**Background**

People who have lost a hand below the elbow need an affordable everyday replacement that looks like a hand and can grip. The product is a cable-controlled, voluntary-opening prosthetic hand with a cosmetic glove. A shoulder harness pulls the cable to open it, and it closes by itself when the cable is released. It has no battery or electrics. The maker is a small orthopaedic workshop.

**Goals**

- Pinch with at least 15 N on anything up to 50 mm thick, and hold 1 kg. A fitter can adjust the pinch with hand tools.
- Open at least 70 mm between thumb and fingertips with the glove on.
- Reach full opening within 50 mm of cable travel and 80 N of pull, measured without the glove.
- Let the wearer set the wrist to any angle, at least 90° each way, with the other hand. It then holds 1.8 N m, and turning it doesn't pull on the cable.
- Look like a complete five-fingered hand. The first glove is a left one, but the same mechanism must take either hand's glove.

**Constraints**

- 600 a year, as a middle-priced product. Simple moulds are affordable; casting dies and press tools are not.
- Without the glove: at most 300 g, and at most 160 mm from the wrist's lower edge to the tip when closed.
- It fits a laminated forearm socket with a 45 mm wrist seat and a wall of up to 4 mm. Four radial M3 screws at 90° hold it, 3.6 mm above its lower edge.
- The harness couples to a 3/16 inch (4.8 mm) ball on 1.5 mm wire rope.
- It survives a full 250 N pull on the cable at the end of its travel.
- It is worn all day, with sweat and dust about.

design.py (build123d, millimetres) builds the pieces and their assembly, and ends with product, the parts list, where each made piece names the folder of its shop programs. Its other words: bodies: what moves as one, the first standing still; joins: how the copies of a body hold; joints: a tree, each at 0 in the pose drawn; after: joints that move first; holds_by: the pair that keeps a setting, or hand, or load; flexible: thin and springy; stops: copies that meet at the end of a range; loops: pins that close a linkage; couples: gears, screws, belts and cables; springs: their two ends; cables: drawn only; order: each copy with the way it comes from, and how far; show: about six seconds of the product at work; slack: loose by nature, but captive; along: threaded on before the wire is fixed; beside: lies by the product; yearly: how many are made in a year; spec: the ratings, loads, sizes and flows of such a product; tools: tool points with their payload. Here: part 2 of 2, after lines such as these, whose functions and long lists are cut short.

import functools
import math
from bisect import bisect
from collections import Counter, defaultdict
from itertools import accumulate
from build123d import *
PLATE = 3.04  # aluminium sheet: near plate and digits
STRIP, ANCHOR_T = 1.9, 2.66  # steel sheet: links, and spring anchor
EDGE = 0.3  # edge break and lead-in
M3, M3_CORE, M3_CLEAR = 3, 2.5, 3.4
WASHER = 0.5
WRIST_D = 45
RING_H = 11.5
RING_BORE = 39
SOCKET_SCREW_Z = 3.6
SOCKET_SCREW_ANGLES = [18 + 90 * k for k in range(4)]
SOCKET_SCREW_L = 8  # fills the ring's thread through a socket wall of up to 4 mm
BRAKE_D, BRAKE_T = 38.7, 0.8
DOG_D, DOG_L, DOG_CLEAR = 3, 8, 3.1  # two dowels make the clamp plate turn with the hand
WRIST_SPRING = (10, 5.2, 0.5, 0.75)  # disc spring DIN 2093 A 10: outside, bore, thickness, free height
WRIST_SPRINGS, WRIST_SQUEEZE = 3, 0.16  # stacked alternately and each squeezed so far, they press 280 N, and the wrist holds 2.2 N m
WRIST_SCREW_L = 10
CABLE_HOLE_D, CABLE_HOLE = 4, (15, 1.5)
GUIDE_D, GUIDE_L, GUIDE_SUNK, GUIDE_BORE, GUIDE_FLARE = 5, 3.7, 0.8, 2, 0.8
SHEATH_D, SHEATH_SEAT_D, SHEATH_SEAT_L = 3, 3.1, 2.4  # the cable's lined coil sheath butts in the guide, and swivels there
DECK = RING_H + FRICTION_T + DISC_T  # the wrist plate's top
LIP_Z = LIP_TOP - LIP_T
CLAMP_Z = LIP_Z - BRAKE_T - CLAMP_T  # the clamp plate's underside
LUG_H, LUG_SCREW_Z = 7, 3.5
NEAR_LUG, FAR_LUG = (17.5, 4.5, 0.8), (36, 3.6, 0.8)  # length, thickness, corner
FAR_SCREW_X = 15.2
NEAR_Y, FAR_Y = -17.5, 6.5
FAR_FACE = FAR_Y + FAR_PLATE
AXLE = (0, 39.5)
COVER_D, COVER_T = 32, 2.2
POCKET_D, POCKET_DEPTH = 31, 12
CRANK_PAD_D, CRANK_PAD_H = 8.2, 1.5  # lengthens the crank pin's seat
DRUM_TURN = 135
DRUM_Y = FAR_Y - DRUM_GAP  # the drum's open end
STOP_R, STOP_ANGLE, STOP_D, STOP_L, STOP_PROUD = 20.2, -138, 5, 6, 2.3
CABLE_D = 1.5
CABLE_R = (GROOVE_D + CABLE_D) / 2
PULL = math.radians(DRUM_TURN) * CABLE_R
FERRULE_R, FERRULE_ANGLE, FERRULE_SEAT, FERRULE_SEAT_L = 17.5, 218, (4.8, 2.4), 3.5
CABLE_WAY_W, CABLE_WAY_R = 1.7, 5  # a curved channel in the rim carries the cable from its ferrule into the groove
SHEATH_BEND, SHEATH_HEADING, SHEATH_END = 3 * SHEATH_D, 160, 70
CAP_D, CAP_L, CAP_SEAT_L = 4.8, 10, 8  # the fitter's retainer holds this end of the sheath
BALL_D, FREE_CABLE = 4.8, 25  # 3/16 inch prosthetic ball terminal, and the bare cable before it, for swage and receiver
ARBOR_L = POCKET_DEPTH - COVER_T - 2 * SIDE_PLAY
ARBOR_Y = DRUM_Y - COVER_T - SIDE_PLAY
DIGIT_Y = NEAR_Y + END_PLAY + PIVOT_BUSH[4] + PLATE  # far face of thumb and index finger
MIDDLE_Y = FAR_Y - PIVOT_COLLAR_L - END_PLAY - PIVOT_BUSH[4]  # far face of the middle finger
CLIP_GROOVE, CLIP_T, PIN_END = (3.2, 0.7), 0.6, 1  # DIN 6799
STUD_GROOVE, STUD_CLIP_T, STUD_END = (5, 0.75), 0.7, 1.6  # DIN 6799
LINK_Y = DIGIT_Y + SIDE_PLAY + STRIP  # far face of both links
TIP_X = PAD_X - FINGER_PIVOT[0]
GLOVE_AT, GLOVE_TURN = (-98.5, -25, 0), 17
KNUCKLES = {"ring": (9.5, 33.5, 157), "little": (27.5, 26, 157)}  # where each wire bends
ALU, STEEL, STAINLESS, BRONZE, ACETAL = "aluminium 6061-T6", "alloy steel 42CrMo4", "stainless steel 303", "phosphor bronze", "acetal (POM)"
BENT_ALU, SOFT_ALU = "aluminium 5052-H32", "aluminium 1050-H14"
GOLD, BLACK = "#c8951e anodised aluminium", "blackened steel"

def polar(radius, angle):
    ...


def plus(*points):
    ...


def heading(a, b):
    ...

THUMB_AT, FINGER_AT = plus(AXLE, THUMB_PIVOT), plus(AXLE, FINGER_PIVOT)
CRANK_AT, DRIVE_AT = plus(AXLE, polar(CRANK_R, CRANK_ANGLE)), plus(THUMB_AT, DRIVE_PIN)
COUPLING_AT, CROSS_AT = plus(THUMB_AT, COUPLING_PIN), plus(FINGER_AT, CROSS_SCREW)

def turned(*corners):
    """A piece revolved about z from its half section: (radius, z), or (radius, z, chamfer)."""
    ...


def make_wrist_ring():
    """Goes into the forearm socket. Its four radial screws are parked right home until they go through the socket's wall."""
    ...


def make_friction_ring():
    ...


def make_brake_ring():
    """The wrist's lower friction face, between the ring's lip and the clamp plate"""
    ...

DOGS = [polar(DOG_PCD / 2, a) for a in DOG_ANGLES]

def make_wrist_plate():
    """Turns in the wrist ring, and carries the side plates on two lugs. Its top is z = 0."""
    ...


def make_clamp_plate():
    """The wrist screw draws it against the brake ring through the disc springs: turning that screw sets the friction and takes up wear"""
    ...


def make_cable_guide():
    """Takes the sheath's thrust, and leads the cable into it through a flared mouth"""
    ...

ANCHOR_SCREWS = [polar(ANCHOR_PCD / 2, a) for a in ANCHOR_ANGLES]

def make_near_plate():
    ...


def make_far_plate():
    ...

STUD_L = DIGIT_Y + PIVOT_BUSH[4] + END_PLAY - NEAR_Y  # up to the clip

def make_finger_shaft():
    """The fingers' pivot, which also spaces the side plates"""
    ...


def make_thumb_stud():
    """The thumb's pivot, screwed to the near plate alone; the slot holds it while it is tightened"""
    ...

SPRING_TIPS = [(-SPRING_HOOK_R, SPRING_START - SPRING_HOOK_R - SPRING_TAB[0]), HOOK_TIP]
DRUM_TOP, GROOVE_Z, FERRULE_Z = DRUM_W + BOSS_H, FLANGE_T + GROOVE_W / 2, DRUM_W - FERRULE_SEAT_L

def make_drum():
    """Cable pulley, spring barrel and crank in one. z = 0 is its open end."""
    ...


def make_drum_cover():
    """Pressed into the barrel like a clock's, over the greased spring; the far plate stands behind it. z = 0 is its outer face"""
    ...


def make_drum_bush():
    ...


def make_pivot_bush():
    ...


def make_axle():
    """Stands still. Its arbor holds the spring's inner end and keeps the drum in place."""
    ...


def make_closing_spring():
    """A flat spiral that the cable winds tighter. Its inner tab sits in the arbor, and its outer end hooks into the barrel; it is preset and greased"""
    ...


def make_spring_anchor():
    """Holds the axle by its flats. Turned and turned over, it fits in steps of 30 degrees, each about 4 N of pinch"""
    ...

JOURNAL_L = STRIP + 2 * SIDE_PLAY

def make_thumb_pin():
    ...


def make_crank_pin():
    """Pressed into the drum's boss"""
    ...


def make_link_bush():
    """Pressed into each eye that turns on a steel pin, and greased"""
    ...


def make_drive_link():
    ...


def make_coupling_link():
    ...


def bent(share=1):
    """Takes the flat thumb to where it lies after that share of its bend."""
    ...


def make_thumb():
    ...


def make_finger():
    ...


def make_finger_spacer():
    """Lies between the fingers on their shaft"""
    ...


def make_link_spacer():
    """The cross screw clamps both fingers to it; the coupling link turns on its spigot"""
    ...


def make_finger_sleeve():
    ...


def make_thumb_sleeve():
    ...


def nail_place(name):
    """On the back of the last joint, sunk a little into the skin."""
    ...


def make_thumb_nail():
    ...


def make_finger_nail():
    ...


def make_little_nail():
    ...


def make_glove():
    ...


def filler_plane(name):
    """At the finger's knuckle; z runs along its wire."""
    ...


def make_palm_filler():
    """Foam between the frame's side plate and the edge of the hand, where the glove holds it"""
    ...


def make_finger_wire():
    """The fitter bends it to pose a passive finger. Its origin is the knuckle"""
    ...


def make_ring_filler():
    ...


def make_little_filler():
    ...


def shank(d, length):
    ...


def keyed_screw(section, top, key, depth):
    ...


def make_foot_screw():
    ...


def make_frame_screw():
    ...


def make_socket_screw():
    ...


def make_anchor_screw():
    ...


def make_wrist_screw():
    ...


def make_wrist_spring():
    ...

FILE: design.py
def make_cross_screw():
    return keyed_screw([*shank(M3, 25), (M3 / 2, 0), (2.75, 0), (2.75, 3, 0.25), (0, 3)], 3, 2.5, 1.6)


def make_lock_nut():
    with BuildPart() as nut:
        with BuildSketch():
            RegularPolygon(5.5 / 2, 6, major_radius=False)
        extrude(amount=4)
        add(turned((M3 / 2, 0), (2.75, 0), (3.3, 0.35), (3.3, 2.05), (2.6, 2.4), (2.6, 4, 0.4), (M3 / 2, 4)), mode=Mode.INTERSECT)
    return nut.part


def make_washer():
    return turned((1.6, 0), (3.5, 0), (3.5, WASHER), (1.6, WASHER))


def e_clip(groove, outside, thickness):
    with BuildPart() as clip:
        with BuildSketch():
            Circle(outside / 2)
            Circle(groove / 2, mode=Mode.SUBTRACT)
            Polygon((0, -0.4 * groove), (outside, -0.6 * groove), (outside, 0.6 * groove), (0, 0.4 * groove), align=None, mode=Mode.SUBTRACT)
        extrude(amount=thickness)
    return clip.part


def make_clip():
    return e_clip(CLIP_GROOVE[0], 7, CLIP_T)


def make_stud_clip():
    return e_clip(STUD_GROOVE[0], 11, STUD_CLIP_T)


def dowel(d, length):
    return turned((0, 0), (d / 2, 0, d / 10), (d / 2, length, d / 10), (0, length))


def make_stop_pin():
    return dowel(STOP_D, STOP_L)


def make_clamp_dog():
    return dowel(DOG_D, DOG_L)


def make_sheath_cap():
    return turned((SHEATH_D / 2, 0), (CAP_D / 2, 0), (CAP_D / 2, CAP_L, 0.5), (GUIDE_BORE / 2, CAP_L, EDGE), (GUIDE_BORE / 2, CAP_SEAT_L), (SHEATH_D / 2, CAP_SEAT_L))


def make_ferrule():
    """A copper stop, pressed flat onto the cable, whose pull keeps it in its seat."""
    with BuildPart() as ferrule:
        with BuildSketch():
            SlotOverall(4.6, 2.3)
            Circle(CABLE_D / 2, mode=Mode.SUBTRACT)
        extrude(amount=FERRULE_SEAT_L + 0.5)
    return ferrule.part


def make_ball_terminal():
    with BuildPart() as ball:
        Sphere(BALL_D / 2)
        Hole(CABLE_D / 2)
    return ball.part


# ---------------------------------------------------------------- assembly

def point(at, y):
    return [at[0], y, at[1]]


def near(at, y, turn=0):
    """The piece's z points out through the near plate."""
    return Pos(*point(at, y)) * Rot(90, 0, turn)


def far(at, y, turn=0):
    """The piece's z points out through the far plate."""
    return Pos(*point(at, y)) * Rot(-90, 0, turn)


def radial(angle, out):
    return Rot(0, 0, angle) * Pos(WRIST_D / 2 + out, 0, SOCKET_SCREW_Z) * Rot(0, 90, 0)


GLOVE = Pos(*GLOVE_AT) * Rot(0, 0, GLOVE_TURN)
LUG_Z = DECK + LUG_SCREW_Z
FAR_LUG_BACK = FAR_FACE + FAR_LUG[1]
WASHER_SEATS = [near(FINGER_AT, NEAR_Y - PLATE), far(FINGER_AT, FAR_FACE), far((FAR_SCREW_X, LUG_Z), FAR_LUG_BACK), far((-FAR_SCREW_X, LUG_Z), FAR_LUG_BACK)]
SPRING_Y = ARBOR_Y - ARBOR_L / 2
GROOVE_Y = DRUM_Y - GROOVE_Z
FERRULE_AT, FERRULE_Y = plus(AXLE, polar(FERRULE_R, FERRULE_ANGLE)), DRUM_Y - FERRULE_Z
GUIDE_Z = DECK - GUIDE_SUNK - GUIDE_L
SPRING_STEP = WRIST_SPRING[3] - WRIST_SQUEEZE
SPRING_SEATS = [Pos(0, 0, CLAMP_Z - (k + 0.5) * SPRING_STEP) * Rot(180 * (k + 1), 0, 0) * Pos(0, 0, -WRIST_SPRING[3] / 2) for k in range(WRIST_SPRINGS)]
TAIL = (0, CAP_D / 2)  # the line on which the cable's tail lies, as (x, z)
BALL_Y = SHEATH_END + CAP_L - CAP_SEAT_L + FREE_CABLE + BALL_D / 2

if __name__ == "__main__":
    finger, finger_sleeve, pivot_bush, drum_bush, thumb_pin = make_finger(), make_finger_sleeve(), make_pivot_bush(), make_drum_bush(), make_thumb_pin()
    foot_screw, frame_screw, socket_screw, anchor_screw = make_foot_screw(), make_frame_screw(), make_socket_screw(), make_anchor_screw()
    clamp_dog, wrist_spring, link_bush, washer, clip = make_clamp_dog(), make_wrist_spring(), make_link_bush(), make_washer(), make_clip()
    finger_nail, finger_wire = make_finger_nail(), make_finger_wire()
    assembly = Compound(children=[
        Location() * make_wrist_ring(),  # Wrist ring-1
        Pos(0, 0, RING_H) * make_friction_ring(),  # Friction ring-1
        Pos(0, 0, DECK) * make_wrist_plate(),  # Wrist plate-1
        Pos(0, 0, LIP_Z - BRAKE_T) * make_brake_ring(),  # Brake ring-1
        Pos(0, 0, CLAMP_Z) * make_clamp_plate(),  # Clamp plate-1
        *[Pos(*at, CLAMP_Z) * clamp_dog for at in DOGS],  # Clamp dog
        *[seat * wrist_spring for seat in SPRING_SEATS],  # Wrist spring
        Pos(0, 0, CLAMP_Z - WRIST_SPRINGS * SPRING_STEP) * Rot(180, 0, 0) * make_wrist_screw(),  # Wrist screw-1
        Pos(*CABLE_HOLE, GUIDE_Z) * make_cable_guide(),  # Cable guide-1
        near(AXLE, NEAR_Y) * make_near_plate(),  # Near plate-1
        near(AXLE, FAR_FACE) * make_far_plate(),  # Far plate-1
        near(FINGER_AT, FAR_Y) * make_finger_shaft(),  # Finger shaft-1
        far(THUMB_AT, NEAR_Y) * make_thumb_stud(),  # Thumb stud-1
        far(THUMB_AT, NEAR_Y + STUD_L) * make_stud_clip(),  # Stud clip-1
        *[near(at, NEAR_Y - PLATE) * foot_screw for at in ((0, LUG_Z), THUMB_AT)],  # Truss screw
        *[seat * washer for seat in WASHER_SEATS + [radial(a, 0) for a in SOCKET_SCREW_ANGLES]],  # Washer
        *[seat * Pos(0, 0, WASHER) * frame_screw for seat in WASHER_SEATS],  # Frame screw
        *[radial(a, WASHER) * socket_screw for a in SOCKET_SCREW_ANGLES],  # Socket screw
        near(AXLE, ARBOR_Y) * make_axle(),  # Axle-1
        near(AXLE, FAR_FACE + ANCHOR_T) * make_spring_anchor(),  # Spring anchor-1
        *[far(plus(AXLE, at), FAR_FACE + ANCHOR_T) * anchor_screw for at in ANCHOR_SCREWS],  # Anchor screw
        far(plus(AXLE, polar(STOP_R, STOP_ANGLE)), FAR_Y - STOP_PROUD) * make_stop_pin(),  # Stop pin-1
        near(AXLE, SPRING_Y) * make_closing_spring(),  # Closing spring-1
        near(AXLE, DRUM_Y) * make_drum(),  # Drum-1
        near(AXLE, DRUM_Y) * make_drum_cover(),  # Drum cover-1
        near(AXLE, DRUM_Y - POCKET_DEPTH) * drum_bush,  # Drum bush-1
        far(AXLE, DRUM_Y - COVER_T) * drum_bush,  # Drum bush-2
        near(CRANK_AT, DRUM_Y - DRUM_TOP - CRANK_PAD_H) * make_crank_pin(),  # Crank pin-1
        near(FERRULE_AT, FERRULE_Y, FERRULE_ANGLE + 90) * make_ferrule(),  # Ferrule-1
        far(TAIL, SHEATH_END - CAP_SEAT_L) * make_sheath_cap(),  # Sheath cap-1
        far(TAIL, BALL_Y) * make_ball_terminal(),  # Ball terminal-1
        near(CRANK_AT, LINK_Y, heading(CRANK_AT, DRIVE_AT)) * make_drive_link(),  # Drive link-1
        near(COUPLING_AT, LINK_Y, heading(COUPLING_AT, CROSS_AT)) * make_coupling_link(),  # Coupling link-1
        *[near(at, LINK_Y) * link_bush for at in (CRANK_AT, DRIVE_AT, COUPLING_AT)],  # Link bush
        near(THUMB_AT, DIGIT_Y) * make_thumb(),  # Thumb-1
        near(THUMB_AT, DIGIT_Y) * bent() * Pos(0, 0, PLATE / 2) * make_thumb_sleeve(),  # Thumb sleeve-1
        *[far(at, DIGIT_Y - PLATE) * thumb_pin for at in (COUPLING_AT, DRIVE_AT)],  # Thumb pin
        far(COUPLING_AT, DIGIT_Y + JOURNAL_L, 0) * clip,  # Clip-1
        far(DRIVE_AT, DIGIT_Y + JOURNAL_L, 180) * clip,  # Clip-2
        near(CRANK_AT, DIGIT_Y, 180) * clip,  # Clip-3
        near(THUMB_AT, DIGIT_Y) * pivot_bush,  # Pivot bush-1
        far(FINGER_AT, DIGIT_Y - PLATE) * pivot_bush,  # Pivot bush-2
        near(FINGER_AT, MIDDLE_Y) * pivot_bush,  # Pivot bush-3
        *[near(FINGER_AT, y) * finger for y in (DIGIT_Y, MIDDLE_Y)],  # Finger
        *[near(FINGER_AT, y - PLATE / 2) * finger_sleeve for y in (DIGIT_Y, MIDDLE_Y)],  # Finger sleeve
        near(FINGER_AT, MIDDLE_Y - PLATE) * make_finger_spacer(),  # Finger spacer-1
        near(CROSS_AT, MIDDLE_Y - PLATE) * make_link_spacer(),  # Link spacer-1
        far(CROSS_AT, MIDDLE_Y) * make_cross_screw(),  # Cross screw-1
        near(CROSS_AT, DIGIT_Y - PLATE) * make_lock_nut(),  # Lock nut-1
        GLOVE * make_glove(),  # Glove-1
        GLOVE * nail_place("thumb") * make_thumb_nail(),  # Thumb nail-1
        *[GLOVE * nail_place(name) * finger_nail for name in ("index", "middle", "ring")],  # Finger nail
        GLOVE * nail_place("little") * make_little_nail(),  # Little nail-1
        GLOVE * filler_plane("ring").location * make_ring_filler(),  # Ring filler-1
        GLOVE * filler_plane("little").location * make_little_filler(),  # Little filler-1
        GLOVE * make_palm_filler(),  # Palm filler-1
        *[GLOVE * Pos(at) * finger_wire for at in KNUCKLES.values()],  # Finger wire
    ])


def made(folder, material, finish):
    return {"folder": folder, "material": material, "finish": finish}


def copies(name, *numbers):
    return [f"{name}-{n}" for n in numbers]


def hinge(name, on, moves, at, way, **more):
    return {"name": name, "type": "hinge", "on": on, "moves": moves, "at": point(at, LINK_Y - STRIP / 2), "axis": [0, way, 0], **more}


def put(names, way, travel=30):
    return {"put": [names] if isinstance(names, str) else names, "from": list(way), "travel": travel}


def along_wire(name):
    return Plane(GLOVE * filler_plane(name).location).z_dir


def in_groove(body, angle, radius=CABLE_R, y=GROOVE_Y):
    return [body, point(plus(AXLE, polar(radius, angle)), y), point(polar(1, angle - 90), 0)]


NEAR, FAR, UP, DOWN = (0, -1, 0), (0, 1, 0), (0, 0, 1), (0, 0, -1)
CABLE_PULL, PINCH = 250, 28  # newtons: a full pull against the open stop (31 to 65 open the bare hand), and the hardest pinch
FINGERTIPS = [point(plus(FINGER_AT, (TIP_X, 57)), y - PLATE / 2) for y in (DIGIT_Y, MIDDLE_Y)]
PINCH_AT = [v / 2 for v in plus(*FINGERTIPS)]
SHEATH = [["frame", [*CABLE_HOLE, GUIDE_Z + SHEATH_SEAT_L], list(DOWN)],
          ["frame", [*CABLE_HOLE, GUIDE_Z], list(DOWN)],
          ["frame", [*plus(CABLE_HOLE, polar(SHEATH_BEND, SHEATH_HEADING)), SHEATH_D / 2], [*polar(1, SHEATH_HEADING), 0]],
          *[["wrist", [0, y, SHEATH_D / 2], list(FAR)] for y in (RING_BORE / 2 - SHEATH_D, WRIST_D / 2 + SHEATH_D)],
          *[["wrist", point(TAIL, y), list(FAR)] for y in (SHEATH_END - CAP_SEAT_L, SHEATH_END)]]
NAIL_COPIES = {"thumb": "Thumb nail-1", "index": "Finger nail-1", "middle": "Finger nail-2", "ring": "Finger nail-3", "little": "Little nail-1"}

product = {
    "name": "Cable-controlled prosthetic hand with silicone glove",
    "yearly": 600,
    "pieces": {
        "Wrist ring": made("wrist_ring", ALU, GOLD),
        "Friction ring": made("friction_ring", ACETAL, "#7d8a8c plastic"),
        "Brake ring": made("brake_ring", ACETAL, "#7d8a8c plastic"),
        "Wrist plate": made("wrist_plate", ALU, GOLD),
        "Clamp plate": made("clamp_plate", ALU, GOLD),
        "Cable guide": made("cable_guide", BRONZE, "bronze"),
        "Near plate": made("near_plate", ALU, GOLD),
        "Far plate": made("far_plate", ALU, GOLD),
        "Finger shaft": made("finger_shaft", STAINLESS, "stainless steel"),
        "Thumb stud": made("thumb_stud", STAINLESS, "stainless steel"),
        "Axle": made("axle", STEEL, BLACK),
        "Spring anchor": made("spring_anchor", STEEL, BLACK),
        "Closing spring": made("closing_spring", "spring steel", BLACK),
        "Drum": made("drum", ALU, GOLD),
        "Drum cover": made("drum_cover", ALU, GOLD),
        "Drum bush": made("drum_bush", BRONZE, "bronze"),
        "Pivot bush": made("pivot_bush", BRONZE, "bronze"),
        "Link bush": made("link_bush", BRONZE, "bronze"),
        "Crank pin": made("crank_pin", STEEL, BLACK),
        "Thumb pin": made("thumb_pin", STEEL, BLACK),
        "Drive link": made("drive_link", STEEL, BLACK),
        "Coupling link": made("coupling_link", STEEL, BLACK),
        "Thumb": made("thumb", BENT_ALU, GOLD),
        "Finger": made("finger", ALU, GOLD),
        "Finger spacer": made("finger_spacer", ALU, GOLD),
        "Link spacer": made("link_spacer", "brass C360", "brass"),
        "Thumb sleeve": made("thumb_sleeve", "TPU", "clear"),
        "Finger sleeve": made("finger_sleeve", "TPU", "clear"),
        "Glove": made("glove", "silicone", "#c49a72 plastic"),
        "Ring filler": made("ring_filler", "foam", "#e6dcb4 plastic"),
        "Little filler": made("little_filler", "foam", "#e6dcb4 plastic"),
        "Palm filler": made("palm_filler", "foam", "#e6dcb4 plastic"),
        "Finger wire": made("finger_wire", SOFT_ALU, "aluminium"),
        **{piece: {"bought": f"artificial nail, {size}", "material": "acrylic", "finish": "#dcc6bc plastic", "grams": 0.1}
           for piece, size in (("Thumb nail", "large"), ("Finger nail", "medium"), ("Little nail", "small"))},
        # Every M3 screw but the cross screw is set in medium threadlocker and tightened to 0.6 N m; the wrist screw has a nylon patch
        "Truss screw": {"bought": "truss head screw M3x8, cross recess, JIS B 1111", "material": "stainless steel 304", "finish": "stainless steel", "grams": 0.7,
                        "threads": [{"male": True, "d": M3, "pitch": 0.5, "from": [0, 0, 0], "to": [0, 0, -8]}]},
        "Frame screw": {"bought": "ISO7045 M3x8", "finish": "stainless steel"},
        "Socket screw": {"bought": f"ISO7045 M3x{SOCKET_SCREW_L}", "finish": "stainless steel"},
        "Anchor screw": {"bought": "ISO7045 M3x6", "finish": "stainless steel"},
        "Wrist screw": {"bought": f"ISO7380 M5x{WRIST_SCREW_L}", "finish": "stainless steel"},
        "Wrist spring": {"bought": "disc spring DIN 2093 A, 10 x 5.2 x 0.5, 325 N", "material": "spring steel 51CrV4", "finish": "phosphated, dark grey",
                         "grams": 0.22, "flexible": True},
        "Cross screw": {"bought": "ISO4762 M3x25", "finish": BLACK},
        "Lock nut": {"bought": "ISO10511 M3", "finish": "zinc steel"},
        "Washer": {"bought": "ISO7089 M3", "finish": "stainless steel"},
        "Stud clip": {"bought": "DIN6799 5"},
        "Clip": {"bought": "DIN6799 3.2"},
        "Stop pin": {"bought": f"ISO2338 {STOP_D}x{STOP_L}"},
        "Clamp dog": {"bought": f"ISO2338 {DOG_D}x{DOG_L}"},
        "Sheath cap": {"bought": "end cap for 3 mm Bowden sheath", "material": "stainless steel 304", "finish": "stainless steel", "grams": 0.8},
        "Ferrule": {"bought": "swage stop for 1.5 mm wire rope", "material": "copper", "finish": "copper", "grams": 0.3},
        "Ball terminal": {"bought": "3/16 inch swage ball terminal for 1.5 mm wire rope",
                          "material": "stainless steel 304", "finish": "stainless steel", "grams": 0.4},
    },
    "bodies": {
        "wrist": ["Wrist ring-1", "Friction ring-1", "Brake ring-1", "Sheath cap-1"],
        "frame": ["Wrist plate-1", "Clamp plate-1", *copies("Clamp dog", 1, 2), *copies("Wrist spring", 1, 2, 3), "Wrist screw-1", "Cable guide-1",
                  "Near plate-1", "Far plate-1", "Finger shaft-1", "Thumb stud-1", "Stud clip-1",
                  *copies("Truss screw", 1, 2), *copies("Washer", 1, 2, 3, 4), *copies("Frame screw", 1, 2, 3, 4),
                  "Axle-1", "Spring anchor-1", *copies("Anchor screw", 1, 2, 3),
                  "Stop pin-1", "Closing spring-1"],
        "cable end": ["Ball terminal-1"],
        "drum": ["Drum-1", "Drum cover-1", *copies("Drum bush", 1, 2), "Crank pin-1", "Clip-3", "Ferrule-1"],
        "drive link": ["Drive link-1", *copies("Link bush", 1, 2)],
        "thumb": ["Thumb-1", "Thumb sleeve-1", "Pivot bush-1", *copies("Thumb pin", 1, 2), *copies("Clip", 1, 2)],
        "coupling link": ["Coupling link-1", "Link bush-3"],
        "fingers": [*copies("Finger", 1, 2), *copies("Finger sleeve", 1, 2), *copies("Pivot bush", 2, 3),
                    "Finger spacer-1", "Link spacer-1", "Cross screw-1", "Lock nut-1"],
    },
    "joins": [
        ["Cable guide-1", "Wrist plate-1", "press"], ["Stop pin-1", "Far plate-1", "press"],
        ["Clamp dog-1", "Wrist plate-1", "press"], ["Clamp dog-2", "Wrist plate-1", "press"], ["Drum cover-1", "Drum-1", "press"],
        ["Link bush-1", "Drive link-1", "press"], ["Link bush-2", "Drive link-1", "press"], ["Link bush-3", "Coupling link-1", "press"],
        ["Drum bush-1", "Drum-1", "press"], ["Drum bush-2", "Drum cover-1", "press"], ["Crank pin-1", "Drum-1", "press"],
        ["Pivot bush-1", "Thumb-1", "press"], ["Thumb pin-1", "Thumb-1", "press"], ["Thumb pin-2", "Thumb-1", "press"],
        ["Pivot bush-2", "Finger-1", "press"], ["Pivot bush-3", "Finger-2", "press"],
        # The sleeves are stretched on; the thumb's is also held by its barb, a finger's by the bends and the cross screw
        ["Thumb sleeve-1", "Thumb-1", "press"], ["Finger sleeve-1", "Finger-1", "press"], ["Finger sleeve-2", "Finger-2", "press"],
        *[[name, "Glove-1", "glue"] for name in NAIL_COPIES.values()],  # silicone adhesive
        ["Ring filler-1", "Glove-1", "press"], ["Little filler-1", "Glove-1", "press"],
        ["Finger wire-1", "Palm filler-1", "press"], ["Finger wire-1", "Ring filler-1", "press"],
        ["Finger wire-2", "Palm filler-1", "press"], ["Finger wire-2", "Little filler-1", "press"],
    ],
    "joints": [
        {"name": "wrist", "type": "hinge", "on": "wrist", "moves": "frame", "at": [0, 0, RING_H], "axis": list(UP), "holds_by": ["Clamp plate-1", "Brake ring-1"]},
        # The wearer's harness draws the ball away from the sheath's end
        {"name": "pull", "type": "slide", "on": "wrist", "moves": "cable end", "at": point(TAIL, BALL_Y), "axis": list(FAR), "range": [0, PULL], "slack": True,
         "after": {"wrist": 60}},
        hinge("drum", "frame", "drum", AXLE, 1, range=[0, DRUM_TURN]),
        hinge("crank", "drum", "drive link", CRANK_AT, -1),
        hinge("thumb", "frame", "thumb", THUMB_AT, -1),
        hinge("coupling", "thumb", "coupling link", COUPLING_AT, 1),
        hinge("fingers", "frame", "fingers", FINGER_AT, 1),
    ],
    "loops": [
        {"between": ["drive link", "thumb"], "at": point(DRIVE_AT, LINK_Y - STRIP / 2), "axis": list(FAR)},
        {"between": ["coupling link", "fingers"], "at": point(CROSS_AT, LINK_Y - STRIP / 2), "axis": list(FAR)},
    ],
    "couples": [{"follows": "drum", "drive": "pull", "ratio": DRUM_TURN / PULL, "cable": True}],
    "stops": [
        {"joint": "drum", "at": 0, "between": ["Finger sleeve-1", "Thumb sleeve-1"]},
        {"joint": "drum", "at": 0, "between": ["Finger sleeve-2", "Thumb sleeve-1"]},
        {"joint": "drum", "at": DRUM_TURN, "between": ["Drum-1", "Stop pin-1"]},
    ],
    "springs": [{"copy": "Closing spring-1", "from": ["frame", point(plus(AXLE, SPRING_TIPS[0]), SPRING_Y)],
                 "to": ["drum", point(plus(AXLE, SPRING_TIPS[1]), SPRING_Y)]}],
    # The only supply is the wearer's pull on one 1.5 mm stainless wire rope; there are no electrics.
    # Between guide and cap the rope runs in its sheath, so turning the wrist doesn't draw on it.
    "cables": [
        {"d": CABLE_D, "finish": "stainless steel", "through": [
            ["drum", point(FERRULE_AT, FERRULE_Y), list(FAR)],
            in_groove("drum", FERRULE_ANGLE - math.degrees(CABLE_WAY_R / FERRULE_R)),
            *[in_groove("drum", a) for a in (180, 157, 135)],
            *[in_groove("frame", a) for a in (30, -8)],
            *SHEATH, ["cable end", point(TAIL, BALL_Y), list(FAR)]]},
        {"d": SHEATH_D, "finish": "stainless steel", "through": SHEATH},
    ],
    "tools": [{"on": "Thumb sleeve-1", "at": PINCH_AT, "payload_kg": 1}],
    "order": [
        {"group": "far plate", "steps": [{"put": ["Far plate-1"]}, put("Stop pin-1", FAR)]},

        {"group": "cover", "steps": [{"put": ["Drum cover-1"]}, put("Drum bush-2", NEAR)]},
        {"group": "arbor", "steps": [{"put": ["Axle-1"]}, put("Closing spring-1", FAR)]},
        {"group": "drum", "steps": [{"put": ["Drum-1"]}, put("Drum bush-1", FAR), put("Crank pin-1", NEAR),
                                    put("Ferrule-1", NEAR), put("@arbor", FAR, 40), put("@cover", FAR)]},
        {"group": "drive link", "steps": [{"put": ["Drive link-1"]}, put(copies("Link bush", 1, 2), FAR)]},
        {"group": "coupling link", "steps": [{"put": ["Coupling link-1"]}, put("Link bush-3", FAR)]},
        {"group": "index", "steps": [{"put": ["Finger-1"]}, put("Pivot bush-2", NEAR), {"put": ["Finger sleeve-1"], "along": "Finger-1"}]},
        {"group": "middle", "steps": [{"put": ["Finger-2"]}, put("Pivot bush-3", FAR), {"put": ["Finger sleeve-2"], "along": "Finger-2"},
                                      put("Cross screw-1", FAR), put("Link spacer-1", NEAR)]},
        {"group": "thumb", "steps": [{"put": ["Thumb-1"]}, put("Pivot bush-1", FAR),
                                     put(copies("Thumb pin", 1, 2), NEAR), {"put": ["Thumb sleeve-1"], "along": "Thumb-1"},
                                     put("@coupling link", FAR), put("@drive link", FAR), put("Clip-1", (-1, 0, 0), 10),
                                     put("Clip-2", (1, 0, 0), 10), put("Thumb stud-1", NEAR), put("Stud clip-1", (-1, 0, 0), 12)]},
        {"group": "wrist plate", "steps": [{"put": ["Wrist plate-1"]}, put(["Cable guide-1", *copies("Clamp dog", 1, 2)], DOWN)]},
        {"put": ["Wrist ring-1"]},
        put("Friction ring-1", UP), put("@wrist plate", UP), put("Brake ring-1", DOWN), put("Clamp plate-1", DOWN),
        *[put(name, DOWN) for name in copies("Wrist spring", 1, 2, 3)], put("Wrist screw-1", DOWN),  # turned until the wrist holds 2.2 N m
        {"group": "far side", "steps": [{"put": ["@far plate"]}, put("@drum", NEAR, 40)]},
        put("@far side", UP, 60),
        put(copies("Washer", 3, 4), FAR), put(copies("Frame screw", 3, 4), FAR),
        put("Finger shaft-1", NEAR), put("Washer-2", FAR), put("Frame screw-2", FAR),
        put("@middle", NEAR, 50), put("Finger spacer-1", NEAR), put("@thumb", NEAR, 40), put("Clip-3", (1, 0, 0), 10), put("@index", NEAR), put("Lock nut-1", NEAR),
        put("Near plate-1", NEAR), put(copies("Truss screw", 1, 2), NEAR), put("Washer-1", NEAR), put("Frame screw-1", NEAR),
        put("Spring anchor-1", FAR), put(copies("Anchor screw", 1, 2, 3), FAR),  # while a spanner holds the spring wound
        put("Sheath cap-1", FAR, 60), put("Ball terminal-1", FAR),  # sheath and cap are threaded on, and the ball is swaged on the free tail
        *[put(name, (*polar(1, angle), 0), 10) for k, angle in enumerate(SOCKET_SCREW_ANGLES) for name in (f"Washer-{k + 5}", f"Socket screw-{k + 1}")],
        {"group": "filling", "steps": [{"put": ["Palm filler-1"]}, put(copies("Finger wire", 1, 2), UP, 40),
                                       *[put(f"{name.capitalize()} filler-1", along_wire(name), 40) for name in KNUCKLES]]},
        {"group": "glove", "steps": [{"put": ["Glove-1"]}, {"put": ["@filling"], "path": [[-8, 0, -40], [0, -10, -180]]},  # the glove is rolled on over it
                                     *[put(copy, Plane(GLOVE * nail_place(name)).y_dir, 8) for name, copy in NAIL_COPIES.items()]]},
        put("@glove", (-1, 0, 0), 60),
    ],
    "show": [{"move": {"wrist": 60}, "seconds": 1.2}, {"move": {"pull": PULL}, "seconds": 1.4},
             {"move": {"pull": 20}, "seconds": 0.9}, {"move": {"wrist": 110}, "seconds": 0.8},
             {"move": {"pull": 0}, "seconds": 0.8}, {"move": {"wrist": 0}, "seconds": 1.2}],
    "beside": ["Glove-1", *NAIL_COPIES.values(), "Ring filler-1", "Little filler-1", "Palm filler-1", *copies("Finger wire", 1, 2)],
    "spec": {
        "grams": 250,
        "work": [{"drive": "pull", "by": "arm", "out": "thumb", "travel": 28}, {"drive": "pull", "by": "arm", "out": "fingers", "travel": 35}],
        "loads": [{"joint": "pull", "newtons": CABLE_PULL},
                  *[{"on": f"Finger sleeve-{k + 1}", "newtons": PINCH, "way": [1, 0, 0], "at": at} for k, at in enumerate(FINGERTIPS)],
                  {"on": "Thumb sleeve-1", "newtons": PINCH, "way": [-1, 0, 0], "at": PINCH_AT}],
    },
}
